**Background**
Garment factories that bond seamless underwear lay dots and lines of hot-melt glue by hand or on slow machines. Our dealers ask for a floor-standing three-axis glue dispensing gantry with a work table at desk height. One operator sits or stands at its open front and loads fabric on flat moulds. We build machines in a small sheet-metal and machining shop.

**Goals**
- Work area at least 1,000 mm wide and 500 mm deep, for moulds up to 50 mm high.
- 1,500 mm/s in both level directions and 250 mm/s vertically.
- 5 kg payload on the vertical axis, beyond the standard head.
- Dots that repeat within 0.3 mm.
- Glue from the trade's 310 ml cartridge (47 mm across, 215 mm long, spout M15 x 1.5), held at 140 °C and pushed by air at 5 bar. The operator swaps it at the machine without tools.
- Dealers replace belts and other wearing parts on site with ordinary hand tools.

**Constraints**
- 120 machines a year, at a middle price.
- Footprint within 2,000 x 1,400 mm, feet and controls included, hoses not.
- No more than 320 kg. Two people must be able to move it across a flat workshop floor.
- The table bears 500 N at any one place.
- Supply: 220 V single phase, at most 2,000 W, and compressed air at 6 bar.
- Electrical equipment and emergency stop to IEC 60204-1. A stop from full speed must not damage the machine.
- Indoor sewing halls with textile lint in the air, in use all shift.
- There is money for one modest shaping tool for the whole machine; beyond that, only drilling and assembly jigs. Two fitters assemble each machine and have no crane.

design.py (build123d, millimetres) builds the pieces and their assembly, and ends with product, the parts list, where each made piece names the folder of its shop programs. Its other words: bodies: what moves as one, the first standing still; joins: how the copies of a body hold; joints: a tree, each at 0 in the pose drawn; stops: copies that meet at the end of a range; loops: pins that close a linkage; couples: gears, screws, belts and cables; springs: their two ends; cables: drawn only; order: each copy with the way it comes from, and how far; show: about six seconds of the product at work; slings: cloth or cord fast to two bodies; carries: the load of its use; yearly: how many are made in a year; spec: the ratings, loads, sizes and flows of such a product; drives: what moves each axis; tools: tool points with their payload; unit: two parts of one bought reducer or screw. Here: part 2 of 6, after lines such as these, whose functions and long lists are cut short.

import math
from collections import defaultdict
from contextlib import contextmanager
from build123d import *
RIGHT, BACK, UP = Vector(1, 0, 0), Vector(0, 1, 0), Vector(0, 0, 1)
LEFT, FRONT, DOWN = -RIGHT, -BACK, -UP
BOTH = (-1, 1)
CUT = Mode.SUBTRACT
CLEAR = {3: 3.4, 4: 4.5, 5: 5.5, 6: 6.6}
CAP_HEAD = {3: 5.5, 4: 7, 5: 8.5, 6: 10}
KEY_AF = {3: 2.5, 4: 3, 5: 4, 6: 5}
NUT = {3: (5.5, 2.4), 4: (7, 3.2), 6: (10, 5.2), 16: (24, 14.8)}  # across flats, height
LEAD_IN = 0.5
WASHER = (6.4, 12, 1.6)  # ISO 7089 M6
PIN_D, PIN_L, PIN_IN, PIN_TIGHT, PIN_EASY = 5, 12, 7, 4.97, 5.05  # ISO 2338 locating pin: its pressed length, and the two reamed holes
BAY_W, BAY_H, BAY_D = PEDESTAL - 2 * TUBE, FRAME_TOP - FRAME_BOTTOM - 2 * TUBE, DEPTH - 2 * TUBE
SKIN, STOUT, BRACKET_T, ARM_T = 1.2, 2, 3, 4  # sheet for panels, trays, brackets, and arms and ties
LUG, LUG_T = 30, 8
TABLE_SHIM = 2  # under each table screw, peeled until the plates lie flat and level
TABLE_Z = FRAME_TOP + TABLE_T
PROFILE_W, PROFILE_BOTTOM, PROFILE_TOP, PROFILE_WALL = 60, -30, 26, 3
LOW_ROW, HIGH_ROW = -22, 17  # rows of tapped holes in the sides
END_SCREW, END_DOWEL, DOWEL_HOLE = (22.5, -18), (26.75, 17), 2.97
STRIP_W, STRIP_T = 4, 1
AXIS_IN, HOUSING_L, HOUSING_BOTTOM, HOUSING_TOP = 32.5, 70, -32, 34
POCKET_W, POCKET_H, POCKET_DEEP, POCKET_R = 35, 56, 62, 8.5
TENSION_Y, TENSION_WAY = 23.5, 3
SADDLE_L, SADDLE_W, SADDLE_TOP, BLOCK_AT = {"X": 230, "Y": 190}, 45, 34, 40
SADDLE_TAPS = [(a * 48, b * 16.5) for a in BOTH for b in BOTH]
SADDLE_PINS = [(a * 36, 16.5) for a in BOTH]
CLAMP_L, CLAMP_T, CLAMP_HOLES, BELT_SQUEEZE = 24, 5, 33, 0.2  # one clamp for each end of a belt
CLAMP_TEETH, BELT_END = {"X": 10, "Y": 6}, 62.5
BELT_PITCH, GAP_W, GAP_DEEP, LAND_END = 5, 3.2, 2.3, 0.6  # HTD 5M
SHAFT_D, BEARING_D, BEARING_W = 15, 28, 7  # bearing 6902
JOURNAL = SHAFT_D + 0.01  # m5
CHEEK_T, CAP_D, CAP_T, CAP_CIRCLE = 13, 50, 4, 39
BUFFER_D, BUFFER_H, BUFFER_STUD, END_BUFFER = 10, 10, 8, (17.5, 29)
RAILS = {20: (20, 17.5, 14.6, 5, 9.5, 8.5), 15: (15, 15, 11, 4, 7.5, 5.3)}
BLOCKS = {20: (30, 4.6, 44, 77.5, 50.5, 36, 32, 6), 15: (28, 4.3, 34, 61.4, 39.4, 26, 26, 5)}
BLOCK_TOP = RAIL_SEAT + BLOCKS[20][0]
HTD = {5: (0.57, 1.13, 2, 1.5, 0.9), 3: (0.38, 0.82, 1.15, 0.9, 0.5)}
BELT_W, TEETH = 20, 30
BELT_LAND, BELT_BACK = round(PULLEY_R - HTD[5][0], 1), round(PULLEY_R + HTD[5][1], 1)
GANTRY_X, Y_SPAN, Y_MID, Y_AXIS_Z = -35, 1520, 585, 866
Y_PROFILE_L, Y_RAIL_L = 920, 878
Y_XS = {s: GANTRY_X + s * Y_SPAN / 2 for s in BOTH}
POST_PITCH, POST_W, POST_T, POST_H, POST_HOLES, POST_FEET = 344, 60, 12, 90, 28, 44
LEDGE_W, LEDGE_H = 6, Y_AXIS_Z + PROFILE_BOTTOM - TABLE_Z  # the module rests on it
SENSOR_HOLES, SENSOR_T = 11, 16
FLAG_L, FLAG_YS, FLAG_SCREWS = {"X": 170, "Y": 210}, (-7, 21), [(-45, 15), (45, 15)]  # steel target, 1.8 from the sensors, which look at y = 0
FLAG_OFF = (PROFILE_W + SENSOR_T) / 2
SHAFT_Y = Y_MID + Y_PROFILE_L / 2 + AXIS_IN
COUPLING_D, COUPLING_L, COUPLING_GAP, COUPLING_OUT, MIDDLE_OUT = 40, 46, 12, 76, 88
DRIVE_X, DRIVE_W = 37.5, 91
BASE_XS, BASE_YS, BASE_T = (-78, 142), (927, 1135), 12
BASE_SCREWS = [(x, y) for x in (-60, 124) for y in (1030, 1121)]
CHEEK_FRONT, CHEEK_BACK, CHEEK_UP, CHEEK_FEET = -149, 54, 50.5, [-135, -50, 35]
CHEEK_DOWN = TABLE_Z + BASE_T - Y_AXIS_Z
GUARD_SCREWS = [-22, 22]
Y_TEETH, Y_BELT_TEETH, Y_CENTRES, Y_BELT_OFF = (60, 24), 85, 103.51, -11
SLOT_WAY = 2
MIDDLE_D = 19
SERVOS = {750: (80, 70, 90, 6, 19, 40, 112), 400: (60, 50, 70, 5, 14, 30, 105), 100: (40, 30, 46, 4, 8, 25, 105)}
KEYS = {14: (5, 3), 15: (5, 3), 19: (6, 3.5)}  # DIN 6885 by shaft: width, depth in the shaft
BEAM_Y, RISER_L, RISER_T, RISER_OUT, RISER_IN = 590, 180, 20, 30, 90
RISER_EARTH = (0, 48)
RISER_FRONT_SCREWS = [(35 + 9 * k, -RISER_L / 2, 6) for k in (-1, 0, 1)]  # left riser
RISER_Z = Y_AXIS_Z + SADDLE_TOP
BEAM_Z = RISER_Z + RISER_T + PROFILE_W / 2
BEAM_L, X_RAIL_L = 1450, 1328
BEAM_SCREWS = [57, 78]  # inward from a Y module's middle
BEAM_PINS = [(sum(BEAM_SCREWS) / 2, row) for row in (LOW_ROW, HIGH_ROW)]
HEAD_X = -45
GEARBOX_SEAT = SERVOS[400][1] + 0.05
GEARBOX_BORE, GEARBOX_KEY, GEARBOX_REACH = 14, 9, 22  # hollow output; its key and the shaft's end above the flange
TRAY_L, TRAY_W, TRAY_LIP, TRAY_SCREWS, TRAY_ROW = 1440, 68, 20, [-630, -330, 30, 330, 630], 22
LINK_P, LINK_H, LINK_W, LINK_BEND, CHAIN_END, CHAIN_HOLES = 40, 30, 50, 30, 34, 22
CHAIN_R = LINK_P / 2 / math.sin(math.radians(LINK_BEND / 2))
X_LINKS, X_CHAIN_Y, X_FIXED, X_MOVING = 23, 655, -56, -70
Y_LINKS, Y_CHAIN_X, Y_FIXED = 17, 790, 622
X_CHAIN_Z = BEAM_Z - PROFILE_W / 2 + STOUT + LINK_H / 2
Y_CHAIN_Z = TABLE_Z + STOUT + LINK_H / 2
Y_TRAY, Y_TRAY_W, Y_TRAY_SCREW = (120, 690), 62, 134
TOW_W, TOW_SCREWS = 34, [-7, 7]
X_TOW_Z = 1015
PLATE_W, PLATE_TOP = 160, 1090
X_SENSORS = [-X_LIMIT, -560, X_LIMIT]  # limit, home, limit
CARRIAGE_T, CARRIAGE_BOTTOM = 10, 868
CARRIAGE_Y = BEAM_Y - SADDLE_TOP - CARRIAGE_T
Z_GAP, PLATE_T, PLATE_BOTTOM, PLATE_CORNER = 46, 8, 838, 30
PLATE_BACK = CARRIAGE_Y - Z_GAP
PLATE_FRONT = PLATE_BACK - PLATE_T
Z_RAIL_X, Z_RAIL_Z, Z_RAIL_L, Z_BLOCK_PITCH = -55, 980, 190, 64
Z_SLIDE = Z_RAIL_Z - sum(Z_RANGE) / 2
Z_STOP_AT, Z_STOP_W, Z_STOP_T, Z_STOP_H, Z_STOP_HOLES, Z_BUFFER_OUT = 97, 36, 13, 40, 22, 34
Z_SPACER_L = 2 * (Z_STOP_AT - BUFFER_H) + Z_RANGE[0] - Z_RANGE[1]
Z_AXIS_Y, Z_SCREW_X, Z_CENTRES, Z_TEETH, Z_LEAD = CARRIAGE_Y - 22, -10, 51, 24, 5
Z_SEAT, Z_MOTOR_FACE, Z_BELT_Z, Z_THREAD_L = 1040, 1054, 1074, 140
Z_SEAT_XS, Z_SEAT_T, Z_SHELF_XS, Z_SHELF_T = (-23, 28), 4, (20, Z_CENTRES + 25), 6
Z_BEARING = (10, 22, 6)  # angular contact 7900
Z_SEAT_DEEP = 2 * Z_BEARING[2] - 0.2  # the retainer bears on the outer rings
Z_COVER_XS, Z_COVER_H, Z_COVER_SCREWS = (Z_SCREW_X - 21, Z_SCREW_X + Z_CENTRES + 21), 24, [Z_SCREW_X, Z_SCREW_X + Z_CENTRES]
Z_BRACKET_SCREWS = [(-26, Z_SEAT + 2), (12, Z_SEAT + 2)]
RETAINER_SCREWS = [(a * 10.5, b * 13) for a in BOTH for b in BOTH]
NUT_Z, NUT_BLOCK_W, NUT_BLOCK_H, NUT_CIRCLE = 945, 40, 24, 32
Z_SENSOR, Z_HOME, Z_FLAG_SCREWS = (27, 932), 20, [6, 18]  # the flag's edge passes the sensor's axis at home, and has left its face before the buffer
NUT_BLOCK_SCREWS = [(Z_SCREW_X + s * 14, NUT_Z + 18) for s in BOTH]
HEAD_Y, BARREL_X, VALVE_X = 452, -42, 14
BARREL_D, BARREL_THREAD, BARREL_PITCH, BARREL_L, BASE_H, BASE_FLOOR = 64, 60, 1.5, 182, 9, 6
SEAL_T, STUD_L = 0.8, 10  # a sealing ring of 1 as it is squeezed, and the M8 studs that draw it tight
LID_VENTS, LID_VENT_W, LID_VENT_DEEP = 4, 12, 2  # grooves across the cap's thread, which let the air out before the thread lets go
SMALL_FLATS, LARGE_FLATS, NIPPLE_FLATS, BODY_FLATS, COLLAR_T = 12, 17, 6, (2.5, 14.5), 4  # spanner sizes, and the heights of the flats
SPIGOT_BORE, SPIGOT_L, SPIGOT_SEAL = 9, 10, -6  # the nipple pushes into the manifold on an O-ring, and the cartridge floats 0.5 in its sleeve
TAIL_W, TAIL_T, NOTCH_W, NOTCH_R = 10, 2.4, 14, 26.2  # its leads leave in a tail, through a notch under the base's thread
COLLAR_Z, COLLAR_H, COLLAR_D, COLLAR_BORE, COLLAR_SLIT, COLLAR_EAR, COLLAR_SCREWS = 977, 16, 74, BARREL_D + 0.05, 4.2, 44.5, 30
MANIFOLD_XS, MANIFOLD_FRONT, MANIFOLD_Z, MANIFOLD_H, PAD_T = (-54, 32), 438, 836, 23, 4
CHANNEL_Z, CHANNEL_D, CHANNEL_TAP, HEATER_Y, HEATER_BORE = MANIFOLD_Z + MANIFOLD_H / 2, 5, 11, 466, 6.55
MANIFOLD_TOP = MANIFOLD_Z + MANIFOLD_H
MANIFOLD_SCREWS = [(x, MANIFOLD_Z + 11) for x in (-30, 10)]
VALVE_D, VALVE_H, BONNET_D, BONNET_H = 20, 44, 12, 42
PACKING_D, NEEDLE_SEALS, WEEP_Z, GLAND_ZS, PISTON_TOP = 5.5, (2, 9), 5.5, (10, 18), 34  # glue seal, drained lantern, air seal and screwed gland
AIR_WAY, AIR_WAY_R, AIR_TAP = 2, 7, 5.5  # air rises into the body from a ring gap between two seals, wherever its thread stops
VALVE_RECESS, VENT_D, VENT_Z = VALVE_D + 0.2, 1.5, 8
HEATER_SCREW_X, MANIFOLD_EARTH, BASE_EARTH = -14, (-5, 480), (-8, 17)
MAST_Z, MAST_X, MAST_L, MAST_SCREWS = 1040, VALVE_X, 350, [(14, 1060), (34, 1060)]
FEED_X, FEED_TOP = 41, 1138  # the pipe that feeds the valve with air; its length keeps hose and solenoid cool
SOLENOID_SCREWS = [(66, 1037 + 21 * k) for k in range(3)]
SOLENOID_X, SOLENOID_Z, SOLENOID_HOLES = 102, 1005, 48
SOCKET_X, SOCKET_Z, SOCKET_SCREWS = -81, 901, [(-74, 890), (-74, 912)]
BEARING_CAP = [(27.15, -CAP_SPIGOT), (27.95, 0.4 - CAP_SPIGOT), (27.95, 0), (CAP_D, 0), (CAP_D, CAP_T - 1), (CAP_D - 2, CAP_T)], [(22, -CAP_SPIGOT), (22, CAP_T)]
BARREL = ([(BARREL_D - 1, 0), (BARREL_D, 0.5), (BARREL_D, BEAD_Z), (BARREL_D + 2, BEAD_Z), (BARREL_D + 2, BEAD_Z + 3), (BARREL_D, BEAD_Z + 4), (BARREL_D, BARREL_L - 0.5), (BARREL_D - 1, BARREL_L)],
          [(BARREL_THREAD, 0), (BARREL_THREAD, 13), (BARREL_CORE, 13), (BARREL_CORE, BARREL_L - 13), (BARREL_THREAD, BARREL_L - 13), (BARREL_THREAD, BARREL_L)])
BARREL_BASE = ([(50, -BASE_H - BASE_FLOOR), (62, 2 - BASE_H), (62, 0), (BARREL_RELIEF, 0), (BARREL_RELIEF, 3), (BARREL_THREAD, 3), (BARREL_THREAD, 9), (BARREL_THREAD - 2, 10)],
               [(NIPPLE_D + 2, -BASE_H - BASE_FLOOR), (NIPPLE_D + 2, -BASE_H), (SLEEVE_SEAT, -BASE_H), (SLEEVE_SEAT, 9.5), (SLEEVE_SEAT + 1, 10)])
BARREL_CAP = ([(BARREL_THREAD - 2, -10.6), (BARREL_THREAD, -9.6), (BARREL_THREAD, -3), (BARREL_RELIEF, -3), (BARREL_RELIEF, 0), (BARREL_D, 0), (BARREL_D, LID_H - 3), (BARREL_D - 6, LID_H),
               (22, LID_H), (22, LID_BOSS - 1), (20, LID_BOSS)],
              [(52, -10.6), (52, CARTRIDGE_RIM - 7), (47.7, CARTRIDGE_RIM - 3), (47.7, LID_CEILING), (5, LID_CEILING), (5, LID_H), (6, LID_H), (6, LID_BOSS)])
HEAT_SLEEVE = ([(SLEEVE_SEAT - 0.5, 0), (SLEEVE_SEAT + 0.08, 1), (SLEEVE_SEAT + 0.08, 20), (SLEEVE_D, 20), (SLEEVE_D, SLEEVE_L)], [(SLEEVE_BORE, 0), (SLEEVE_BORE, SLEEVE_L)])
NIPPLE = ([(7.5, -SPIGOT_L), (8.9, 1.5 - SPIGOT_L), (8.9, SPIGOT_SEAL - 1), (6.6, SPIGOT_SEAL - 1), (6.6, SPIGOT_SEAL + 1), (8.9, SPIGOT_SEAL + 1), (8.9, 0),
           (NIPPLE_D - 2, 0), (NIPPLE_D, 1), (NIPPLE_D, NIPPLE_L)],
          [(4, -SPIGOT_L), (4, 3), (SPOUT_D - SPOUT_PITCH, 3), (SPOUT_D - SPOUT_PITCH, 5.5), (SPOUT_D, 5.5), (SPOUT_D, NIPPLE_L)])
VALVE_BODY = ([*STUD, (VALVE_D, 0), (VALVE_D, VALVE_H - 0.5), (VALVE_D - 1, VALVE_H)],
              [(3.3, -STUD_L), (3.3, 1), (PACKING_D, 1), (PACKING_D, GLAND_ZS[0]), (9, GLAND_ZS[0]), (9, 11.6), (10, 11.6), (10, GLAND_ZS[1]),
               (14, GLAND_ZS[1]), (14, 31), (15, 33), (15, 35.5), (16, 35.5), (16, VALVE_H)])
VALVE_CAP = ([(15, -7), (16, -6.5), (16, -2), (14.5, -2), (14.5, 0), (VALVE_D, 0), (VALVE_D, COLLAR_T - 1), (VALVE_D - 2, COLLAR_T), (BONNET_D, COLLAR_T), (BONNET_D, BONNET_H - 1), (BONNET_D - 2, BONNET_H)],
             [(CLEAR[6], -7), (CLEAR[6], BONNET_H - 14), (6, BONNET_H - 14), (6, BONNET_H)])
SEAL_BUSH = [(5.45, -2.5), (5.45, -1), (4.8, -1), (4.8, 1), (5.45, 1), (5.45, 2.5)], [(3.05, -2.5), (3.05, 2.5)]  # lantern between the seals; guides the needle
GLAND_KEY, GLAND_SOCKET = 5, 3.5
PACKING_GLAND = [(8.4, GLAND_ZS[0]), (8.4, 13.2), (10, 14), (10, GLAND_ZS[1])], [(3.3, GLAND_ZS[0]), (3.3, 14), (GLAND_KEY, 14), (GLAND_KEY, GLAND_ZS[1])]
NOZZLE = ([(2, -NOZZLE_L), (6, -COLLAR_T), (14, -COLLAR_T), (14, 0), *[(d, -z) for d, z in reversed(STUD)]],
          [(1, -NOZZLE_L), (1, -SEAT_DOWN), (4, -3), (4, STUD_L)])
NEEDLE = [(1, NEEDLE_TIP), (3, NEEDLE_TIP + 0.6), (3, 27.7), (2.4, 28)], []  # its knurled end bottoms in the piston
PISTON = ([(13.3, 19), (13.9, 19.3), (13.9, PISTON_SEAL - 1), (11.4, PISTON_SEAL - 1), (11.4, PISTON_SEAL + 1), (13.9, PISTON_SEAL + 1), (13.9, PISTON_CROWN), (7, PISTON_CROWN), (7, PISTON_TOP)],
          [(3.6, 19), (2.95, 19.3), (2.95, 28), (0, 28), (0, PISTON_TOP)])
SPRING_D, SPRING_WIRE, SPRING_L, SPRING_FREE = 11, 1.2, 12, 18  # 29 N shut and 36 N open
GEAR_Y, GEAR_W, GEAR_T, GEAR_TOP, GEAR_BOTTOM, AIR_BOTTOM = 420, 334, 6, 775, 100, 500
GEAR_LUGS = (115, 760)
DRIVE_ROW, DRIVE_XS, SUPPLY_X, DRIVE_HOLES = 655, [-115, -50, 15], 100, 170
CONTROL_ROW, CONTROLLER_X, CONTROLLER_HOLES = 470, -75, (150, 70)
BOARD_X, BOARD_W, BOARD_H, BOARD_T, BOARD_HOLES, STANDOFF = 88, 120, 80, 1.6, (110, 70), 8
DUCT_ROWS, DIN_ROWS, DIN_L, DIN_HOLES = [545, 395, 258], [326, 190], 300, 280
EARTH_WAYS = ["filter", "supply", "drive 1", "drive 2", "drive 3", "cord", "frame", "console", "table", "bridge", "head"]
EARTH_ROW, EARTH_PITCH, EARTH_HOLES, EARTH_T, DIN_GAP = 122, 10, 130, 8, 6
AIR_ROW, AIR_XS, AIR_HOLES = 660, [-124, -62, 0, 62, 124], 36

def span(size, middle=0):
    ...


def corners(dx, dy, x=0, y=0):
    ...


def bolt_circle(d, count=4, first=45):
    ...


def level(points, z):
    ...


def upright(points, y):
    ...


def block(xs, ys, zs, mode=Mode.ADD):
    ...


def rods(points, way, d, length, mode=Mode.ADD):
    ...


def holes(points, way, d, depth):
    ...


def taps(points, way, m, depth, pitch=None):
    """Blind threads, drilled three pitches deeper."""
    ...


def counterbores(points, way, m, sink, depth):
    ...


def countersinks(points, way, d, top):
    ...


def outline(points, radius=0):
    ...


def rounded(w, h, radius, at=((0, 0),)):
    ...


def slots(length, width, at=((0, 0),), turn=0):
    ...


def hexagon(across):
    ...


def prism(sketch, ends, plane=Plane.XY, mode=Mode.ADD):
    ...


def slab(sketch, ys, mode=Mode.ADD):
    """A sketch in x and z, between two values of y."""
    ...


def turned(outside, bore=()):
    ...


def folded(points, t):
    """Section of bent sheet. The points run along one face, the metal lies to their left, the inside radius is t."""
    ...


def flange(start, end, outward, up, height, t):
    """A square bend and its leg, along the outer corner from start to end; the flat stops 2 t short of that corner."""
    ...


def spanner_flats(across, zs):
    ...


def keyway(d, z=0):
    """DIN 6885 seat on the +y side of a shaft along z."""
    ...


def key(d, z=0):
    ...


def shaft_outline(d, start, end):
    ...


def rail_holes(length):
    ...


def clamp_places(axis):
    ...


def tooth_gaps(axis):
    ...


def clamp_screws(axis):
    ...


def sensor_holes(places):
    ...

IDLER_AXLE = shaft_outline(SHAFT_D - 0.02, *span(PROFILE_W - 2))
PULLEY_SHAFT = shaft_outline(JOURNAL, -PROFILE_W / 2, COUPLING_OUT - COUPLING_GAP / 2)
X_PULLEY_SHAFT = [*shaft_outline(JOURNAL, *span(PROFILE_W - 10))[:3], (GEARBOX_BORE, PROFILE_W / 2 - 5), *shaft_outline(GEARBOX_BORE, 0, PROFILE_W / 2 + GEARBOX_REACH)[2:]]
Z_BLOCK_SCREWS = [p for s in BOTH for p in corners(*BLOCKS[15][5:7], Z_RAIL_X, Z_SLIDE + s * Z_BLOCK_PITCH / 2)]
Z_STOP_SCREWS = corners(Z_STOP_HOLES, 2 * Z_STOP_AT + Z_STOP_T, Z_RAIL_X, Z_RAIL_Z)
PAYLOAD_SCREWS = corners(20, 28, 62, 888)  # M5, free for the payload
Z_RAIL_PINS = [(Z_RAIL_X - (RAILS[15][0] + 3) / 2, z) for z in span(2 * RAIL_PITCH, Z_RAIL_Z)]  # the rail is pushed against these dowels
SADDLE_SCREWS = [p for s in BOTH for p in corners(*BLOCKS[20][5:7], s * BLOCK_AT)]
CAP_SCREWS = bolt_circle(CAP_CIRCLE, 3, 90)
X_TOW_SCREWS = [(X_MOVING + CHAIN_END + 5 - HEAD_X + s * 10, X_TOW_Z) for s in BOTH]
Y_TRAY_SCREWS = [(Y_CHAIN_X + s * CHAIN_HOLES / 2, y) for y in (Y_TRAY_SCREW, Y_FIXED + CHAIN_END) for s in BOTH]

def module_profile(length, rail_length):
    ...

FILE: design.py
def make_beam():
    with BuildPart() as part:
        module_profile(BEAM_L, X_RAIL_L)
        taps([(s * (Y_SPAN / 2 - x), -PROFILE_W / 2, LOW_ROW) for x in BEAM_SCREWS for s in BOTH], BACK, 6, 10)
        holes([(s * (Y_SPAN / 2 - x), -PROFILE_W / 2, row) for x, row in BEAM_PINS for s in BOTH], BACK, PIN_EASY, 8)
        holes([(x, -PROFILE_W / 2, HIGH_ROW) for x in sensor_holes(X_SENSORS)], BACK, 3, 8)
        taps([(x, TRAY_ROW, PROFILE_BOTTOM) for x in TRAY_SCREWS], UP, 4, 8)
    return part.part


def make_wear_strip():
    with BuildPart() as part:
        block(span(BEAM_L), span(STRIP_W), span(STRIP_T))
    return part.part


def pulley_housing():
    """The pulley turns about y; the profile lies toward -x."""
    end = HOUSING_L - AXIS_IN
    prism(rounded(PROFILE_W, HOUSING_TOP - HOUSING_BOTTOM, 1.5, [(0, (HOUSING_TOP + HOUSING_BOTTOM) / 2)]), (-AXIS_IN, end), Plane.YZ)
    prism(rounded(POCKET_W, POCKET_H, POCKET_R), (-AXIS_IN, POCKET_DEEP - AXIS_IN), Plane.YZ, CUT)
    counterbores([(end, s * END_SCREW[0], END_SCREW[1]) for s in BOTH], LEFT, 5, 6, HOUSING_L)
    holes([(-AXIS_IN, s * END_DOWEL[0], END_DOWEL[1]) for s in BOTH], RIGHT, 3.1, 6)


def buffer_taps():
    taps([(-AXIS_IN, s * END_BUFFER[0], END_BUFFER[1]) for s in BOTH], RIGHT, 4, BUFFER_STUD + 1)


def bearing_seat(thick):
    """Bored through along y, with a lead-in at both mouths."""
    holes([(0, -thick / 2, 0)], BACK, BEARING_D, thick)
    for s in BOTH:
        countersinks([(0, s * thick / 2, 0)], FRONT * s, BEARING_D, BEARING_D + 2 * LEAD_IN)


def make_idler_housing():
    with BuildPart() as part:
        pulley_housing()
        buffer_taps()
        slab(slots(SHAFT_D + 0.2 + 2 * TENSION_WAY, SHAFT_D + 0.2), span(PROFILE_W), CUT)
        for s in BOTH:
            holes([(0, s * PROFILE_W / 2, 0)], FRONT * s, 44, 1.5)
        counterbores([(HOUSING_L - AXIS_IN, s * TENSION_Y, 0) for s in BOTH], LEFT, 5, 6, HOUSING_L - AXIS_IN)
    return part.part


def make_y_drive_housing():
    with BuildPart() as part:
        pulley_housing()
        buffer_taps()
        bearing_seat(PROFILE_W)
        for s in BOTH:
            taps(upright(CAP_SCREWS, s * PROFILE_W / 2), FRONT * s, 4, 7)
    return part.part


def make_x_drive_housing():
    _, pilot, circle, bolt, *_ = SERVOS[400]
    with BuildPart() as part:
        pulley_housing()
        holes([(0, PROFILE_W / 2, 0)], FRONT, GEARBOX_SEAT, 3.5)  # 60 mm gearbox flange
        countersinks([(0, PROFILE_W / 2, 0)], FRONT, GEARBOX_SEAT, pilot + 2 * LEAD_IN)
        holes([(0, PROFILE_W / 2, 0)], FRONT, BEARING_D, PROFILE_W - CHEEK_T + BEARING_W)  # both bearings; the lower one stands on the shoulder
        holes([(0, PROFILE_W / 2, 0)], FRONT, 22, PROFILE_W)
        taps(upright(bolt_circle(circle), PROFILE_W / 2), FRONT, bolt, 9)
    return part.part


def make_bearing_cap():
    with BuildPart() as part:
        turned(*BEARING_CAP)
        holes(level(CAP_SCREWS, 0), UP, CLEAR[4], CAP_T)
    return part.part


def make_idler_axle():
    with BuildPart() as part:
        turned(IDLER_AXLE)
        holes([(0, -SHAFT_D / 2, s * TENSION_Y) for s in BOTH], BACK, 5, SHAFT_D)
    return part.part


def make_pulley_shaft():
    with BuildPart() as part:
        turned(PULLEY_SHAFT)
        keyway(SHAFT_D)
    return part.part


def make_x_pulley_shaft():
    """Runs in two bearings of its own, so that the gearbox carries only torque."""
    with BuildPart() as part:
        turned(X_PULLEY_SHAFT)
        keyway(SHAFT_D)
        keyway(GEARBOX_BORE, PROFILE_W / 2 + GEARBOX_KEY)
    return part.part


def saddle(axis):
    """A toothed land near each end; the clamp over it seats on shoulders, and so keeps the belt's teeth in their gaps."""
    length, land, channel = SADDLE_L[axis], CLAMP_TEETH[axis] * BELT_PITCH, BELT_W + 1
    seat, floor, clamps = BELT_BACK - BELT_SQUEEZE, BELT_LAND - GAP_DEEP, clamp_places(axis)
    prism(rounded(length, SADDLE_W, 2), (BLOCK_TOP, SADDLE_TOP))
    block(span(length), span(channel), (BELT_LAND, SADDLE_TOP), CUT)
    prism(rounded(2 * (BELT_END - LAND_END), channel, GAP_W / 2, [(2 * x, 0) for x in (0, *clamps)]), (floor, SADDLE_TOP), mode=CUT)
    for middle in clamps:
        block(span(CLAMP_L + 1, middle), span(SADDLE_W), (seat, SADDLE_TOP), CUT)
        prism(rounded(land, BELT_W + 6, 2.5, [(middle, 0)]), (seat, SADDLE_TOP), mode=CUT)
    prism(slots(BELT_W + 5, GAP_W, tooth_gaps(axis), 90), (floor, SADDLE_TOP), mode=CUT)
    counterbores(level(SADDLE_SCREWS, SADDLE_TOP), DOWN, 5, 6, SADDLE_TOP - BLOCK_TOP)
    taps(level(SADDLE_TAPS, SADDLE_TOP), DOWN, 5, 10)
    holes(level(SADDLE_PINS, SADDLE_TOP), DOWN, PIN_TIGHT, SADDLE_TOP - BLOCK_TOP)
    holes(level(clamp_screws(axis), BLOCK_TOP), UP, 4, BELT_BACK - BLOCK_TOP)


def make_saddle():
    with BuildPart() as part:
        saddle("Y")
    return part.part


def make_long_saddle():
    """Its clamps lie beside the head, so that the X belt is changed with the head in place."""
    with BuildPart() as part:
        saddle("X")
    return part.part


def belt_clamp(axis):
    """A tongue over all the teeth, and two ears for its screws."""
    with BuildPart() as part:
        prism(rounded(CLAMP_L, SADDLE_W - 1, 2), (0, CLAMP_T))
        prism(rounded(CLAMP_TEETH[axis] * BELT_PITCH + 2, BELT_W, 2), (0, CLAMP_T))
        holes([(0, y, 0) for y in span(CLAMP_HOLES)], UP, CLEAR[4], CLAMP_T)
    return part.part


def make_belt_clamp():
    return belt_clamp("Y")


def make_long_belt_clamp():
    return belt_clamp("X")


def flag_sheet(axis):
    with BuildPart() as part:
        prism(rounded(FLAG_L[axis], FLAG_YS[1] - FLAG_YS[0], 2, [(0, sum(FLAG_YS) / 2)]), (0, SKIN))
        holes(level(FLAG_SCREWS, 0), UP, 5.5, SKIN)
    return part.part


def make_sensor_flag():
    return flag_sheet("X")


def make_long_sensor_flag():
    """Meets the Y limits early enough for the bridge to stop short of its buffers."""
    return flag_sheet("Y")


def post_holes():
    return [(s * POST_HOLES / 2, Y_AXIS_Z + row - TABLE_Z) for row in (LOW_ROW, HIGH_ROW) for s in BOTH]


def make_post():
    with BuildPart() as part:
        block(span(POST_W), span(POST_T), (0, POST_H))
        block(span(POST_W), (POST_T / 2, POST_T / 2 + LEDGE_W), (0, LEDGE_H))
        counterbores(upright(post_holes(), -POST_T / 2), BACK, 5, 6, POST_T)
        taps([(s * POST_FEET / 2, 0, 0) for s in BOTH], UP, 6, 15)
        holes([(0, 0, 0)], UP, PIN_EASY, PIN_IN)
    return part.part


def riser_pins(side):
    return [(-side * x, BEAM_Y - row - Y_MID) for x, row in BEAM_PINS]


def riser(side):
    """Joins a Y saddle to the beam; the right one also tows the Y chain."""
    prism(rounded(RISER_OUT + RISER_IN, RISER_L, 3, [(side * (RISER_OUT - RISER_IN) / 2, 0)]), (0, RISER_T))
    counterbores([(x, y, RISER_T) for y, x in SADDLE_TAPS], DOWN, 5, 12, RISER_T)
    counterbores([(-side * x, BEAM_Y - LOW_ROW - Y_MID, 0) for x in BEAM_SCREWS], UP, 6, 8, RISER_T)
    holes([(-x, y, 0) for y, x in SADDLE_PINS], UP, PIN_EASY, RISER_T)
    holes(level(riser_pins(side), 0), UP, PIN_TIGHT, RISER_T)
    holes([(x, y, 0) for y, x in clamp_screws("Y")], UP, 9, RISER_T)  # a key reaches the belt clamps through these, on the right with the tow arm off
    taps([(-side * RISER_IN, CARRIAGE_Y + CARRIAGE_T / 2 - Y_MID, RISER_T / 2)], RIGHT * side, 4, BUFFER_STUD + 1)


def make_left_riser():
    with BuildPart() as part:
        riser(-1)
        taps(RISER_FRONT_SCREWS, BACK, 3, 7)
    return part.part


def make_right_riser():
    with BuildPart() as part:
        riser(1)
        taps([(x, Y_FIXED + CHAIN_END + 5 - Y_MID, RISER_T) for x in TOW_SCREWS] + [(*RISER_EARTH, RISER_T)], DOWN, 4, 9)
        taps([(-FLAG_OFF - x, y, 0) for y, x in FLAG_SCREWS], UP, 4, 9)
    return part.part


# ---------------------------------------------------------------- Y drive

def cheek_x(side):
    return DRIVE_X + side * (DRIVE_W - CHEEK_T) / 2


def make_drive_base():
    (x0, x1), (y0, y1) = BASE_XS, BASE_YS
    with BuildPart() as part:
        prism(rounded(x1 - x0, y1 - y0, 5, [((x0 + x1) / 2, (y0 + y1) / 2)]), (0, BASE_T))
        holes(level(BASE_SCREWS, 0), UP, 7.5, BASE_T)
        counterbores([(cheek_x(s), SHAFT_Y + y, 0) for s in BOTH for y in CHEEK_FEET], UP, 5, 6, BASE_T)
    return part.part


def drive_cheek():
    """x runs to the back of the machine and y to its left."""
    slab(rounded(CHEEK_BACK - CHEEK_FRONT, CHEEK_UP - CHEEK_DOWN, 2, [((CHEEK_BACK + CHEEK_FRONT) / 2, (CHEEK_UP + CHEEK_DOWN) / 2)]), span(CHEEK_T))
    bearing_seat(CHEEK_T)
    holes(upright(CAP_SCREWS, -CHEEK_T / 2), BACK, 4, CHEEK_T)
    taps([(x, 0, CHEEK_DOWN) for x in CHEEK_FEET], UP, 5, 11)
    for x, way in ((CHEEK_FRONT, RIGHT), (CHEEK_BACK, LEFT)):
        taps([(x, 0, z) for z in GUARD_SCREWS], way, 4, 8.5)


def make_motor_cheek():
    _, pilot, circle, bolt, *_ = SERVOS[750]
    with BuildPart() as part:
        drive_cheek()
        slab(slots(pilot + 0.2 + 2 * SLOT_WAY, pilot + 0.2, [(-Y_CENTRES, 0)]), span(CHEEK_T), CUT)  # 80 mm servo flange, slotted to tension the belt
        slab(slots(CLEAR[bolt] + 2 * SLOT_WAY, CLEAR[bolt], [(x - Y_CENTRES, z) for x, z in bolt_circle(circle)]), span(CHEEK_T), CUT)
    return part.part


def make_outer_cheek():
    with BuildPart() as part:
        drive_cheek()
    return part.part


def make_belt_guard():
    front, back, top, bottom = CHEEK_FRONT - SKIN, CHEEK_BACK + SKIN, CHEEK_UP + SKIN, CHEEK_DOWN + 6
    with BuildPart() as part:
        prism(folded([(back, bottom), (back, top), (front, top), (front, bottom)], SKIN), span(DRIVE_W), Plane.YZ)
        holes([(cheek_x(s) - DRIVE_X, front, z) for s in BOTH for z in GUARD_SCREWS], BACK, 5.5, back - front)
    return part.part


def middle_shaft_outline():
    ends, shoulder = shaft_outline(JOURNAL, *span(2 * MIDDLE_OUT - COUPLING_GAP)), DRIVE_W / 2 - CHEEK_T
    return [*ends[:2], (JOURNAL, -shoulder), *shaft_outline(MIDDLE_D, -shoulder, shoulder), (JOURNAL, shoulder), *ends[2:]]


def make_middle_shaft():
    with BuildPart() as part:
        turned(middle_shaft_outline())
        keyway(MIDDLE_D, Y_BELT_OFF)
    return part.part


def cross_shaft_length(side):
    return abs(Y_XS[side] - DRIVE_X) - COUPLING_OUT - MIDDLE_OUT - COUPLING_GAP


def make_left_cross_shaft():
    with BuildPart() as part:
        turned(shaft_outline(SHAFT_D, *span(cross_shaft_length(-1))))
    return part.part


def make_right_cross_shaft():
    with BuildPart() as part:
        turned(shaft_outline(SHAFT_D, *span(cross_shaft_length(1))))
    return part.part


# ---------------------------------------------------------------- chain trays and tow arms

def make_x_chain_tray():
    y, z = BEAM_Y - PROFILE_BOTTOM, BEAM_Z - PROFILE_W / 2
    with BuildPart() as part:
        prism(folded([(y, z + PROFILE_W), (y, z), (y + TRAY_W, z), (y + TRAY_W, z + TRAY_LIP)], STOUT), span(TRAY_L, GANTRY_X), Plane.YZ)
        holes([(GANTRY_X + x, y, BEAM_Z + TRAY_ROW) for x in TRAY_SCREWS], BACK, 5.5, STOUT)
        holes([(X_FIXED + CHAIN_END, X_CHAIN_Y + s * CHAIN_HOLES / 2, z) for s in BOTH], UP, CLEAR[4], STOUT)
    return part.part


def make_y_chain_tray():
    x0, x1 = span(Y_TRAY_W, Y_CHAIN_X)
    with BuildPart() as part:
        slab(folded([(x0, TRAY_LIP), (x0, 0), (x1, 0), (x1, TRAY_LIP)], STOUT), Y_TRAY)
        holes(level(Y_TRAY_SCREWS, 0), UP, CLEAR[4], STOUT)
    return part.part


def make_x_tow_arm():
    y, top, x = CARRIAGE_Y + CARRIAGE_T, X_CHAIN_Z + 2 * CHAIN_R - LINK_H / 2, X_MOVING + CHAIN_END - HEAD_X
    with BuildPart() as part:
        prism(folded([(X_CHAIN_Y + LINK_W / 2, top), (y, top), (y, X_TOW_Z - 15)], ARM_T), span(TOW_W, x + 5), Plane.YZ)
        holes(upright(X_TOW_SCREWS, y), BACK, CLEAR[4], ARM_T)
        holes([(x, X_CHAIN_Y + s * CHAIN_HOLES / 2, top) for s in BOTH], DOWN, 4, ARM_T)
    return part.part


def make_y_tow_arm():
    x, y, foot, top = Y_XS[1] + RISER_OUT, Y_FIXED + CHAIN_END, RISER_Z + RISER_T, Y_CHAIN_Z + 2 * CHAIN_R - LINK_H / 2
    with BuildPart() as part:
        slab(folded([(x - 46, foot), (x, foot), (x, top - ARM_T), (Y_CHAIN_X + LINK_W / 2, top - ARM_T)], ARM_T), span(TOW_W, y + 5))
        holes([(Y_XS[1] + dx, y + 5, foot) for dx in TOW_SCREWS], UP, CLEAR[4], ARM_T)
        holes([(Y_CHAIN_X + s * CHAIN_HOLES / 2, y, top) for s in BOTH], DOWN, 4, ARM_T)
    return part.part


# ---------------------------------------------------------------- Z axis

def z_cover_screws(z):
    return [(x, CARRIAGE_Y + CARRIAGE_T / 2, z) for x in Z_COVER_SCREWS]


def make_carriage_plate():
    ys = CARRIAGE_Y, CARRIAGE_Y + CARRIAGE_T
    with BuildPart() as part:
        slab(rounded(PLATE_W, PLATE_TOP - CARRIAGE_BOTTOM, 3, [(0, (PLATE_TOP + CARRIAGE_BOTTOM) / 2)]), ys)
        counterbores([(x, ys[0], BEAM_Z + z) for x, z in SADDLE_TAPS], BACK, 5, 6, CARRIAGE_T)
        holes([(Z_RAIL_X, ys[0], Z_RAIL_Z + z) for z, _ in rail_holes(Z_RAIL_L)] + upright(X_TOW_SCREWS, ys[0]), BACK, 4, CARRIAGE_T)
        holes([(x, ys[0], BEAM_Z - FLAG_OFF - z) for x, z in FLAG_SCREWS], BACK, 4, CARRIAGE_T)
        holes([(x, ys[0], BEAM_Z + z) for x, z in SADDLE_PINS], BACK, PIN_EASY, CARRIAGE_T)
        holes(upright(Z_RAIL_PINS, ys[0]), BACK, DOWEL_HOLE, CARRIAGE_T)
        holes(upright(Z_STOP_SCREWS, ys[0]), BACK, CLEAR[5], CARRIAGE_T)
        holes([(Z_SENSOR[0], ys[0], z) for z in sensor_holes(Z_SENSOR[1:])], BACK, 3, CARRIAGE_T)
        counterbores(upright(Z_BRACKET_SCREWS, ys[1]), FRONT, 5, 6, CARRIAGE_T)
        taps(z_cover_screws(PLATE_TOP), DOWN, 3, 8)
    return part.part


def make_z_stop():
    with BuildPart() as part:
        block(span(Z_STOP_W), span(Z_STOP_T), (0, Z_STOP_H))
        holes([(0, -Z_STOP_T / 2, Z_BUFFER_OUT)], BACK, 4, Z_STOP_T)
        taps([(x, 0, 0) for x in span(Z_STOP_HOLES)], UP, 5, 12)
    return part.part


def make_z_flag():
    """On the side of the ball nut housing."""
    near, far, low = CARRIAGE_Y - SENSOR_T - Z_AXIS_Y, CARRIAGE_Y - 2 - Z_AXIS_Y, Z_SENSOR[1] - Z_HOME - NUT_Z
    with BuildPart() as part:
        prism(outline([(-6, 1), (near, 1), (near, low), (far, low), (far, NUT_BLOCK_H), (-6, NUT_BLOCK_H)], 2), (0, SKIN), Plane.YZ)
        holes([(0, 0, z) for z in Z_FLAG_SCREWS], RIGHT, CLEAR[3], SKIN)
    return part.part


def make_z_bracket():
    """Carries the screw's bearings and the motor; the origin is the seat of the bearings."""
    _, pilot, circle, bolt, *_ = SERVOS[100]
    top, face, back = Z_SEAT_DEEP, Z_MOTOR_FACE - Z_SEAT, CARRIAGE_Y - Z_AXIS_Y
    (left, right), (near, far) = Z_SEAT_XS, Z_SHELF_XS
    side = [(left, -Z_SEAT_T), (right, -Z_SEAT_T), (right, face), (far, face), (far, face + Z_SHELF_T), (near, face + Z_SHELF_T), (near, top), (left, top)]
    with BuildPart() as part:
        slab(outline(side), (1 - back, back))
        holes([(0, 0, 0)], UP, Z_BEARING[1], top)
        countersinks([(0, 0, top)], DOWN, Z_BEARING[1], Z_BEARING[1] + 2 * LEAD_IN)
        holes([(0, 0, 0)], DOWN, 18, Z_SEAT_T)
        taps(level(RETAINER_SCREWS, top), DOWN, 3, 7)
        prism(slots(pilot + 0.2 + 2, pilot + 0.2, [(Z_CENTRES, 0)]), (face, face + Z_SHELF_T), mode=CUT)  # 40 mm servo flange, slotted to tension the belt
        prism(slots(CLEAR[bolt] + 2, CLEAR[bolt], [(Z_CENTRES + x, y) for x, y in bolt_circle(circle)]), (face, face + Z_SHELF_T), mode=CUT)
        taps([(x - Z_SCREW_X, back, z - Z_SEAT) for x, z in Z_BRACKET_SCREWS], FRONT, 5, 11)
    return part.part


def make_bearing_retainer():
    with BuildPart() as part:
        prism(rounded(32, 38, 3), (0, STOUT))
        holes([(0, 0, 0)], UP, 18.5, STOUT)
        holes(level(RETAINER_SCREWS, 0), UP, CLEAR[3], STOUT)
    return part.part


def make_z_belt_cover():
    (x0, x1), front, back, top = Z_COVER_XS, PLATE_BACK + 4, CARRIAGE_Y - 1, PLATE_TOP + SKIN
    with BuildPart() as part:
        block((x0 + 2 * SKIN, x1 - 2 * SKIN), (front + 2 * SKIN, CARRIAGE_Y + CARRIAGE_T), (PLATE_TOP, top))
        flange((x0 + 3 * SKIN, front, top), (x1 - 3 * SKIN, front, top), FRONT, DOWN, Z_COVER_H, SKIN)
        for x, outward in zip(Z_COVER_XS, (LEFT, RIGHT)):
            flange((x, front + 3 * SKIN, top), (x, back, top), outward, DOWN, Z_COVER_H, SKIN)
        holes(z_cover_screws(top), DOWN, CLEAR[3], SKIN)
    return part.part


def make_ball_nut_housing():
    with BuildPart() as part:
        block(span(NUT_BLOCK_W), (PLATE_BACK - Z_AXIS_Y, 17), (0, NUT_BLOCK_H))
        holes([(0, 0, 0)], UP, 24.5, NUT_BLOCK_H)
        taps(level(bolt_circle(NUT_CIRCLE), 0), UP, 4, 8)
        taps([(x - Z_SCREW_X, PLATE_BACK - Z_AXIS_Y, z - NUT_Z) for x, z in NUT_BLOCK_SCREWS], BACK, 5, 9)
        holes([(0, 0, z) for z in Z_FLAG_SCREWS], RIGHT, 3, NUT_BLOCK_W / 2)
    return part.part


def make_z_spacer():
    ys = PLATE_BACK, CARRIAGE_Y - BLOCKS[15][0]
    with BuildPart() as part:
        slab(rounded(36, Z_SPACER_L, 2, [(Z_RAIL_X, Z_SLIDE)]), ys)
        holes(upright(Z_BLOCK_SCREWS, ys[0]), BACK, CLEAR[4], ys[1] - ys[0])
    return part.part


def collar_screws():
    return [(BARREL_X + s * COLLAR_SCREWS / 2, COLLAR_Z) for s in BOTH]


def make_head_plate():
    x, low = PLATE_W / 2, PLATE_BOTTOM + PLATE_CORNER
    with BuildPart() as part:
        slab(outline([(PLATE_CORNER - x, PLATE_BOTTOM), (x - PLATE_CORNER, PLATE_BOTTOM), (x, low), (x, PLATE_TOP), (-x, PLATE_TOP), (-x, low)], 3), (PLATE_FRONT, PLATE_BACK))
        holes(upright(Z_BLOCK_SCREWS + MANIFOLD_SCREWS, PLATE_FRONT), BACK, CLEAR[4], PLATE_T)
        holes(upright(NUT_BLOCK_SCREWS, PLATE_FRONT), BACK, CLEAR[5], PLATE_T)
        holes(upright(MAST_SCREWS + SOLENOID_SCREWS, PLATE_FRONT), BACK, 4, PLATE_T)
        holes(upright(SOCKET_SCREWS, PLATE_FRONT), BACK, 3, PLATE_T)
        holes(upright(PAYLOAD_SCREWS, PLATE_FRONT), BACK, 5, PLATE_T)
        counterbores(upright(collar_screws(), PLATE_BACK), FRONT, 4, 4.5, PLATE_T)
    return part.part


# ---------------------------------------------------------------- dispensing head

def collar_outline():
    r = COLLAR_D / 2
    with BuildSketch() as plan:
        Circle(r)
        Rectangle(COLLAR_SCREWS + 12, PLATE_FRONT - HEAD_Y, align=(Align.CENTER, Align.MIN))
        Rectangle(COLLAR_EAR + 4.5, 16, align=(Align.MIN, Align.CENTER))
        fillet([v for v in plan.vertices() if abs(math.hypot(v.X, v.Y) - r) < 0.01], 6.5)
    return plan.sketch


def make_barrel_collar():
    """Slit collar; the screw through its ears draws it shut on the barrel."""
    reach, r = PLATE_FRONT - HEAD_Y, COLLAR_D / 2
    with BuildPart() as part:
        prism(collar_outline(), span(COLLAR_H))
        holes([(0, 0, COLLAR_H / 2)], DOWN, COLLAR_BORE, COLLAR_H)
        countersinks([(0, 0, COLLAR_H / 2)], DOWN, COLLAR_BORE, COLLAR_BORE + 2 * LEAD_IN)
        block((0, 2 * r), span(COLLAR_SLIT), span(COLLAR_H), CUT)
        taps([(s * COLLAR_SCREWS / 2, reach, 0) for s in BOTH], FRONT, 4, 8)
        holes([(COLLAR_EAR, -8, 0)], BACK, CLEAR[4], 8)
        holes([(COLLAR_EAR, 0, 0)], BACK, 4, 8)
    return part.part


def make_barrel():
    """Laminate over an aerogel jacket: about 65 C outside, and 6 W into the collar."""
    with BuildPart() as part:
        turned(*BARREL)
    return part.part


def make_barrel_base():
    with BuildPart() as part:
        turned(*BARREL_BASE)
        prism(rounded(NOTCH_W, NOTCH_W, 2, [(-NOTCH_R - NOTCH_W / 2, 0)]), span(4 * BASE_H), mode=CUT)
        holes([(*BASE_EARTH, -BASE_H)], DOWN, 4, BASE_FLOOR)
    return part.part

def make_barrel_cap():
    with BuildPart() as part:
        turned(*BARREL_CAP)
        with PolarLocations(BARREL_THREAD / 2, LID_VENTS, start_angle=22.5):
            Box(2 * LID_VENT_DEEP, LID_VENT_W, 11, align=(Align.CENTER, Align.CENTER, Align.MAX), mode=CUT)
    return part.part


def make_heat_sleeve():
    with BuildPart() as part:
        turned(*HEAT_SLEEVE)
    return part.part


def make_outlet_nipple():
    """Screwed onto a fresh cartridge at the bench; the two go in and come out together."""
    with BuildPart() as part:
        turned(*NIPPLE)
        spanner_flats(LARGE_FLATS, (0, NIPPLE_FLATS))
    return part.part


def make_manifold():
    x0, x1 = MANIFOLD_XS
    with BuildPart() as part:
        block(MANIFOLD_XS, (MANIFOLD_FRONT, PLATE_FRONT - PAD_T), (MANIFOLD_Z, MANIFOLD_TOP))
        holes([(VALVE_X, HEAD_Y, MANIFOLD_TOP)], DOWN, 8, MANIFOLD_H)
        holes([(VALVE_X, HEAD_Y, MANIFOLD_TOP)], DOWN, VALVE_RECESS, SEAL_T)
        holes([(BARREL_X, HEAD_Y, MANIFOLD_TOP)], DOWN, SPIGOT_BORE, 14)
        countersinks([(BARREL_X, HEAD_Y, MANIFOLD_TOP)], DOWN, SPIGOT_BORE, SPIGOT_BORE + 2 * LEAD_IN)
        holes([(x0, HEAD_Y, CHANNEL_Z)], RIGHT, CHANNEL_D, VALVE_X - x0)  # glue channel
        holes([(x0, HEAD_Y, CHANNEL_Z)], RIGHT, 6, CHANNEL_TAP)
        taps([(x1, HEAD_Y, CHANNEL_Z)], LEFT, 5, AIR_TAP)  # air, in and then up to the ring gap
        holes([(x1, HEAD_Y, CHANNEL_Z)], LEFT, AIR_WAY, x1 - VALVE_X - AIR_WAY_R)
        holes([(VALVE_X + AIR_WAY_R, HEAD_Y, CHANNEL_Z - AIR_WAY)], UP, AIR_WAY, MANIFOLD_H)
        holes([(x0, HEATER_Y, CHANNEL_Z)], RIGHT, HEATER_BORE, 62)  # 6.5 mm cartridge heater
        taps([(x0, HEATER_Y + 12, CHANNEL_Z)], RIGHT, 4, 8)
        holes([(HEATER_SCREW_X, HEATER_Y, MANIFOLD_TOP)], DOWN, 4, MANIFOLD_TOP - CHANNEL_Z)
        taps([(*MANIFOLD_EARTH, MANIFOLD_TOP)], DOWN, 4, 9)
        taps(upright(MANIFOLD_SCREWS, PLATE_FRONT - PAD_T), FRONT, 4, 9)
    return part.part


def make_insulating_pad():
    (x0, z), (x1, _) = MANIFOLD_SCREWS
    with BuildPart() as part:
        slab(rounded(x1 - x0 + 16, 16, 2, [((x0 + x1) / 2, z)]), (PLATE_FRONT - PAD_T, PLATE_FRONT))
        holes(upright(MANIFOLD_SCREWS, PLATE_FRONT), FRONT, CLEAR[4], PAD_T)
    return part.part


def make_valve_body():
    with BuildPart() as part:
        turned(*VALVE_BODY)
        spanner_flats(LARGE_FLATS, BODY_FLATS)
        holes([(AIR_WAY_R, 0, 0)], UP, AIR_WAY, GLAND_ZS[1] + 0.5)  # opens under the piston
        holes([(0, -VALVE_D / 2, WEEP_Z)], BACK, AIR_WAY, VALVE_D)  # weep holes
    return part.part


def make_valve_cap():
    with BuildPart() as part:
        turned(*VALVE_CAP)
        spanner_flats(LARGE_FLATS, (0, COLLAR_T))
        holes([(0, 0, VENT_Z)], BACK, VENT_D, BONNET_D)
    return part.part


def make_seal_bush():
    """Slides in, and is hooked out by its cross hole."""
    with BuildPart() as part:
        turned(*SEAL_BUSH)
        holes([(0, -PACKING_D / 2, 0)], BACK, VENT_D, PACKING_D)
    return part.part


def make_packing_gland():
    with BuildPart() as part:
        turned(*PACKING_GLAND)
        prism(hexagon(GLAND_KEY), (GLAND_ZS[1] - GLAND_SOCKET, GLAND_ZS[1]), mode=CUT)
    return part.part


def make_valve_piston():
    with BuildPart() as part:
        turned(*PISTON)
    return part.part


def make_valve_needle():
    with BuildPart() as part:
        turned(*NEEDLE)
    return part.part


def make_nozzle():
    with BuildPart() as part:
        turned(*NOZZLE)
        spanner_flats(SMALL_FLATS, (-COLLAR_T, 0))
    return part.part


def make_needle_spring():
    with BuildPart() as part:
        rods([(0, 0, 0)], UP, SPRING_D, SPRING_L)
        holes([(0, 0, 0)], UP, SPRING_D - 2 * SPRING_WIRE, SPRING_L)
    return part.part


def make_mast_bracket():
    with BuildPart() as part:
        prism(folded([(HEAD_Y - 11, MAST_Z), (PLATE_FRONT, MAST_Z), (PLATE_FRONT, MAST_Z + 30)], BRACKET_T), (MAST_X - 12, FEED_X + 12), Plane.YZ)
        holes(upright(MAST_SCREWS, PLATE_FRONT), FRONT, CLEAR[4], BRACKET_T)
        holes([(MAST_X, HEAD_Y, MAST_Z)], UP, 7.5, BRACKET_T)
        holes([(FEED_X, HEAD_Y, MAST_Z)], UP, 10, BRACKET_T)
    return part.part


def solenoid_screws():
    return [(SOLENOID_X, SOLENOID_Z + s * SOLENOID_HOLES / 2) for s in BOTH]


def make_solenoid_bracket():
    x0, x1, (z0, z1) = SOLENOID_SCREWS[0][0] - 9, SOLENOID_X + 19, span(64, SOLENOID_Z)
    with BuildPart() as part:
        slab(outline([(x0, z0), (x1, z0), (x1, z1), (x0 + 20, z1), (x0 + 20, PLATE_TOP - 2), (x0, PLATE_TOP - 2)], 3), (PLATE_FRONT - BRACKET_T, PLATE_FRONT))
        holes(upright(SOLENOID_SCREWS, PLATE_FRONT), FRONT, CLEAR[4], BRACKET_T)
        holes(upright(solenoid_screws(), PLATE_FRONT), FRONT, 3, BRACKET_T)
    return part.part


# ---------------------------------------------------------------- inside the pedestals

def gear_lugs(rows):
    return [(s * (BAY_W - LUG) / 2, y) for y in rows for s in BOTH]


DRIVE_SCREWS = [(x, DRIVE_ROW + s * DRIVE_HOLES / 2) for x in [*DRIVE_XS, SUPPLY_X] for s in BOTH]
CONTROLLER_SCREWS = corners(*CONTROLLER_HOLES, CONTROLLER_X, CONTROL_ROW)
BOARD_SCREWS = corners(*BOARD_HOLES, BOARD_X, CONTROL_ROW)
DIN_SCREWS = [(s * DIN_HOLES / 2, y) for y in DUCT_ROWS + DIN_ROWS for s in BOTH]
AIR_SCREWS = [(x + s * AIR_HOLES / 2, AIR_ROW + 34) for x in AIR_XS for s in BOTH]
EARTH_SCREWS = [(x, EARTH_ROW) for x in span(EARTH_HOLES)]
EARTH_BAR = {name: ((k - (len(EARTH_WAYS) - 1) / 2) * EARTH_PITCH, EARTH_ROW, EARTH_T / 2) for k, name in enumerate(EARTH_WAYS)}


def make_switchgear_plate():
    with BuildPart() as part:
        prism(rounded(GEAR_W, GEAR_TOP - GEAR_BOTTOM, 4, [(0, (GEAR_TOP + GEAR_BOTTOM) / 2)]), (-GEAR_T, 0))
        holes(level(gear_lugs(GEAR_LUGS), 0), DOWN, 8, GEAR_T)
        holes(level([*DRIVE_SCREWS, *CONTROLLER_SCREWS, *DIN_SCREWS, *EARTH_SCREWS], 0), DOWN, 4, GEAR_T)
        holes(level(BOARD_SCREWS, 0), DOWN, 3, GEAR_T)
    return part.part


def make_air_plate():
    with BuildPart() as part:
        prism(rounded(GEAR_W, GEAR_TOP - AIR_BOTTOM, 4, [(0, (GEAR_TOP + AIR_BOTTOM) / 2)]), (-GEAR_T, 0))
        holes(level(gear_lugs(GEAR_LUGS[1:]), 0), DOWN, 8, GEAR_T)
        holes(level(AIR_SCREWS, 0), DOWN, 4, GEAR_T)
    return part.part


def make_interface_board():
    with BuildPart() as part:
        block(span(BOARD_W), span(BOARD_H), (0, BOARD_T))
        holes(level(corners(*BOARD_HOLES), 0), UP, 3.2, BOARD_T)
    return part.part


# ---------------------------------------------------------------- bought: fasteners

ORIGIN = [(0, 0, 0)]


def make_cap_screw(m, length):
    with BuildPart() as part:
        turned([(m, -length), (m, 0), (CAP_HEAD[m], 0), (CAP_HEAD[m], m)])
        prism(hexagon(KEY_AF[m]), (0.45 * m, m), mode=CUT)
    return part.part


def make_button_screw(m, length):
    with BuildPart() as part:
        turned([(m, -length), (m, 0), (1.9 * m, 0), (1.9 * m, 0.15 * m), (0.9 * m, 0.55 * m)])
        prism(hexagon(0.62 * m), (0.2 * m, m), mode=CUT)
    return part.part


def make_countersunk_screw(m, length):
    with BuildPart() as part:
        turned([(m, -length), (m, -0.62 * m), (2.24 * m, 0)])
        prism(hexagon(0.66 * m), (-0.44 * m, 0), mode=CUT)
    return part.part


def make_set_screw(m, length):
    with BuildPart() as part:
        rods(ORIGIN, DOWN, m, length)
        prism(hexagon(m / 2), (-0.4 * length, 0), mode=CUT)
    return part.part


def make_nut(m):
    with BuildPart() as part:
        prism(hexagon(NUT[m][0]), (0, NUT[m][1]))
        holes(ORIGIN, UP, m, NUT[m][1])
    return part.part


def make_lock_nut(m):
    across, height = NUT[m]
    with BuildPart() as part:
        prism(hexagon(across), (0, height))
        turned([(across - 0.4, height), (across - 1.4, m + 1)])
        holes(ORIGIN, UP, m, m + 1)
    return part.part


def ring(bore, d, length):
    with BuildPart() as part:
        rods(ORIGIN, UP, d, length)
        if bore:
            holes(ORIGIN, UP, bore, length)
    return part.part


def make_dowel():
    return ring(0, 3, 12)


def make_locating_pin():
    return ring(0, PIN_D, PIN_L)


def make_post_washer():
    return ring(*WASHER)


def make_guard_washer():
    return ring(*WASHER)


def make_table_shim():
    return ring(8.4, 24, TABLE_SHIM)


def make_pulley_key():
    with BuildPart() as part:
        key(SHAFT_D)
    return part.part


def make_middle_key():
    with BuildPart() as part:
        key(MIDDLE_D)
    return part.part


def make_standoff():
    with BuildPart() as part:
        prism(hexagon(5.5), (0, STANDOFF))
        rods(ORIGIN, DOWN, 3, 6)
        holes([(0, 0, STANDOFF)], DOWN, 3, 6)
    return part.part


# ---------------------------------------------------------------- bought: guides, bearings and belts

def inner_ring(bore, d, width):
    return ring(bore, bore + 0.32 * (d - bore), width)


def outer_ring(bore, d, width):
    return ring(bore + 0.32 * (d - bore) + 0.1, d, width)


def make_bearing_inner_ring():
    return inner_ring(SHAFT_D, BEARING_D, BEARING_W)


def make_bearing_outer_ring():
    return outer_ring(SHAFT_D, BEARING_D, BEARING_W)


def make_z_bearing_inner_ring():
    return inner_ring(*Z_BEARING)


def make_z_bearing_outer_ring():
    return outer_ring(*Z_BEARING)


def make_idler_spacer():
    return ring(SHAFT_D + 0.2, 19, 4.8)


def make_idler_sleeve():
    return ring(SHAFT_D + 0.2, 19, 11)


def rail_section(size, play=0):
    width, h, waist = RAILS[size][:3]
    w, n = width / 2 + play, waist / 2 + play
    half = [(w, -play), (w, 0.45 * h), (n, 0.58 * h), (n, 0.68 * h), (w, 0.8 * h), (w, h + play)]
    return outline(half + [(-y, z) for y, z in reversed(half)])


def rail(size, length):
    _, h, _, m, head, sink = RAILS[size]
    with BuildPart() as part:
        prism(rail_section(size), span(length), Plane.YZ)
        holes(level(rail_holes(length), h), DOWN, CLEAR[m] + 0.5 * (m - 4), h)
        holes(level(rail_holes(length), h), DOWN, head, sink)
    return part.part


def rail_block(size):
    h, gap, width, length, steel, along, across, deep = BLOCKS[size]
    with BuildPart() as part:
        block(span(steel), span(width), (gap, h))
        block(span(length), span(width - 1.5), (gap, h - 1.5))  # end caps with their wipers
        prism(rail_section(size, 0.05), span(length), Plane.YZ, CUT)
        holes(level(corners(along, across), h), DOWN, RAILS[size][3], deep)
    return part.part


def make_y_rail():
    return rail(20, Y_RAIL_L)


def make_x_rail():
    return rail(20, X_RAIL_L)


def make_z_rail():
    return rail(15, Z_RAIL_L)


def make_y_rail_block():
    return rail_block(20)


def make_x_rail_block():
    return rail_block(20)


def make_z_rail_block():
    return rail_block(15)


def make_buffer():
    with BuildPart() as part:
        rods(ORIGIN, UP, BUFFER_D, BUFFER_H)
        rods(ORIGIN, DOWN, 4, BUFFER_STUD)
    return part.part


def belt_lay(pitch, teeth, centres):
    """Pitch radii, the lean of the runs and their length."""
    r1, r2 = (n * pitch / math.tau for n in teeth)
    lean = math.asin((r1 - r2) / centres)
    return r1, r2, lean, centres * math.cos(lean)


def belt(pitch, width, teeth, centres):
    """Round one pulley on z and a second at x = centres."""
    land, back, deep, root, tip = HTD[pitch]
    r1, r2, lean, run = belt_lay(pitch, teeth, centres)
    wrap = r2 * (math.pi - 2 * lean)
    loop = 2 * run + wrap + r1 * (math.pi + 2 * lean)

    def point(s, out):
        if s < run + wrap:
            x, r, angle, ahead = centres, r2, math.pi / 2 - lean - max(s - run, 0) / r2, min(s - run, 0)
        else:
            s -= 2 * run + wrap
            x, r, angle, ahead = 0, r1, lean - math.pi / 2 - max(s, 0) / r1, min(s, 0)
        return x + (r + out) * math.cos(angle) + ahead * math.sin(angle), (r + out) * math.sin(angle) - ahead * math.cos(angle)

    tooth = [(-root, -land), (-tip, -land - deep), (tip, -land - deep), (root, -land)]
    inside = Wire.make_polygon([point((k + 0.5) * pitch + along, out) for k in range(round(loop / pitch)) for along, out in tooth])
    a, b, c, d = (point(s, back) for s in (0, run, run + wrap, 2 * run + wrap))
    with BuildLine() as outside:
        Line(a, b)
        ThreePointArc(b, (centres + r2 + back, 0), c)
        Line(c, d)
        ThreePointArc(d, (-r1 - back, 0), a)
    with BuildPart() as part:
        extrude(Pos(0, 0, -width / 2) * Face(outside.wire(), [inside]), amount=width, dir=UP, clean=False)
    return part.part


def pulley_places(pitch, teeth, centres):
    """Both pulleys of a belt, turned so that their grooves meet its teeth."""
    _, r2, lean, run = belt_lay(pitch, teeth, centres)
    over = (run + pitch / 2) % pitch - pitch / 2
    return Rot(0, 0, 90 - math.degrees(lean)), Pos(centres, 0) * Rot(0, 0, 90 + math.degrees(over / r2 - lean))


def make_y_belt():
    return belt(5, BELT_W, (TEETH, TEETH), Y_PROFILE_L + 2 * AXIS_IN)


def make_x_belt():
    return belt(5, BELT_W, (TEETH, TEETH), BEAM_L + 2 * AXIS_IN)


def make_reduction_belt():
    return belt(5, BELT_W, Y_TEETH, Y_CENTRES)


def make_z_belt():
    return belt(3, 9, (Z_TEETH, Z_TEETH), Z_CENTRES)


def pulley(pitch, teeth, width, bore, hub=None, screw_z=None):
    """Flanged, about z; hub is (diameter, from, to). The keyway and the set screw lie toward +y."""
    land, _, deep, root, tip = HTD[pitch]
    r, face = teeth * pitch / math.tau - land, width + 2
    with BuildPart() as part:
        with BuildSketch(Plane.XY.offset(-face / 2)):
            Circle(r)
            with PolarLocations(r, teeth, start_angle=180 / teeth):
                Polygon((0.2, root + 0.2), (-deep - 0.15, tip + 0.1), (-deep - 0.15, -tip - 0.1), (0.2, -root - 0.2), align=None, mode=CUT)
        extrude(amount=face)
        rods([(0, 0, -face / 2 - 1.5), (0, 0, face / 2)], UP, round(2 * r + 4), 1.5)
        if hub:
            rods([(0, 0, hub[1])], UP, hub[0], hub[2] - hub[1])
        holes([(0, 0, -50)], UP, bore, 100)
        if bore in KEYS:
            key_w, key_deep = KEYS[bore]
            block(span(key_w), (0, bore / 2 + key_w - key_deep + 0.3), span(100), CUT)
        if screw_z is not None:
            holes([(0, 0, screw_z)], BACK, 4, r + 5)
    return part.part


def make_y_drive_pulley():
    return pulley(5, TEETH, BELT_W, SHAFT_D, (19, *span(PROFILE_W - 2 * CHEEK_T)), 0)


def make_x_drive_pulley():
    return make_y_drive_pulley()


def make_idler_pulley():
    with BuildPart() as part:
        add(pulley(5, TEETH, BELT_W, 24))
        for s in BOTH:
            holes([(0, 0, s * 12.5)], DOWN * s, BEARING_D - 0.02, BEARING_W)  # N7: the outer rings turn
    return part.part


def make_large_pulley():
    return pulley(5, Y_TEETH[0], BELT_W, MIDDLE_D, (38, -20.5, 0), -16.5)


def make_motor_pulley():
    return pulley(5, Y_TEETH[1], BELT_W, MIDDLE_D, (35, -20.5, -12), -16.5)


def make_z_pulley():
    return pulley(3, Z_TEETH, 9, 8, (19, -13, -6), -10)
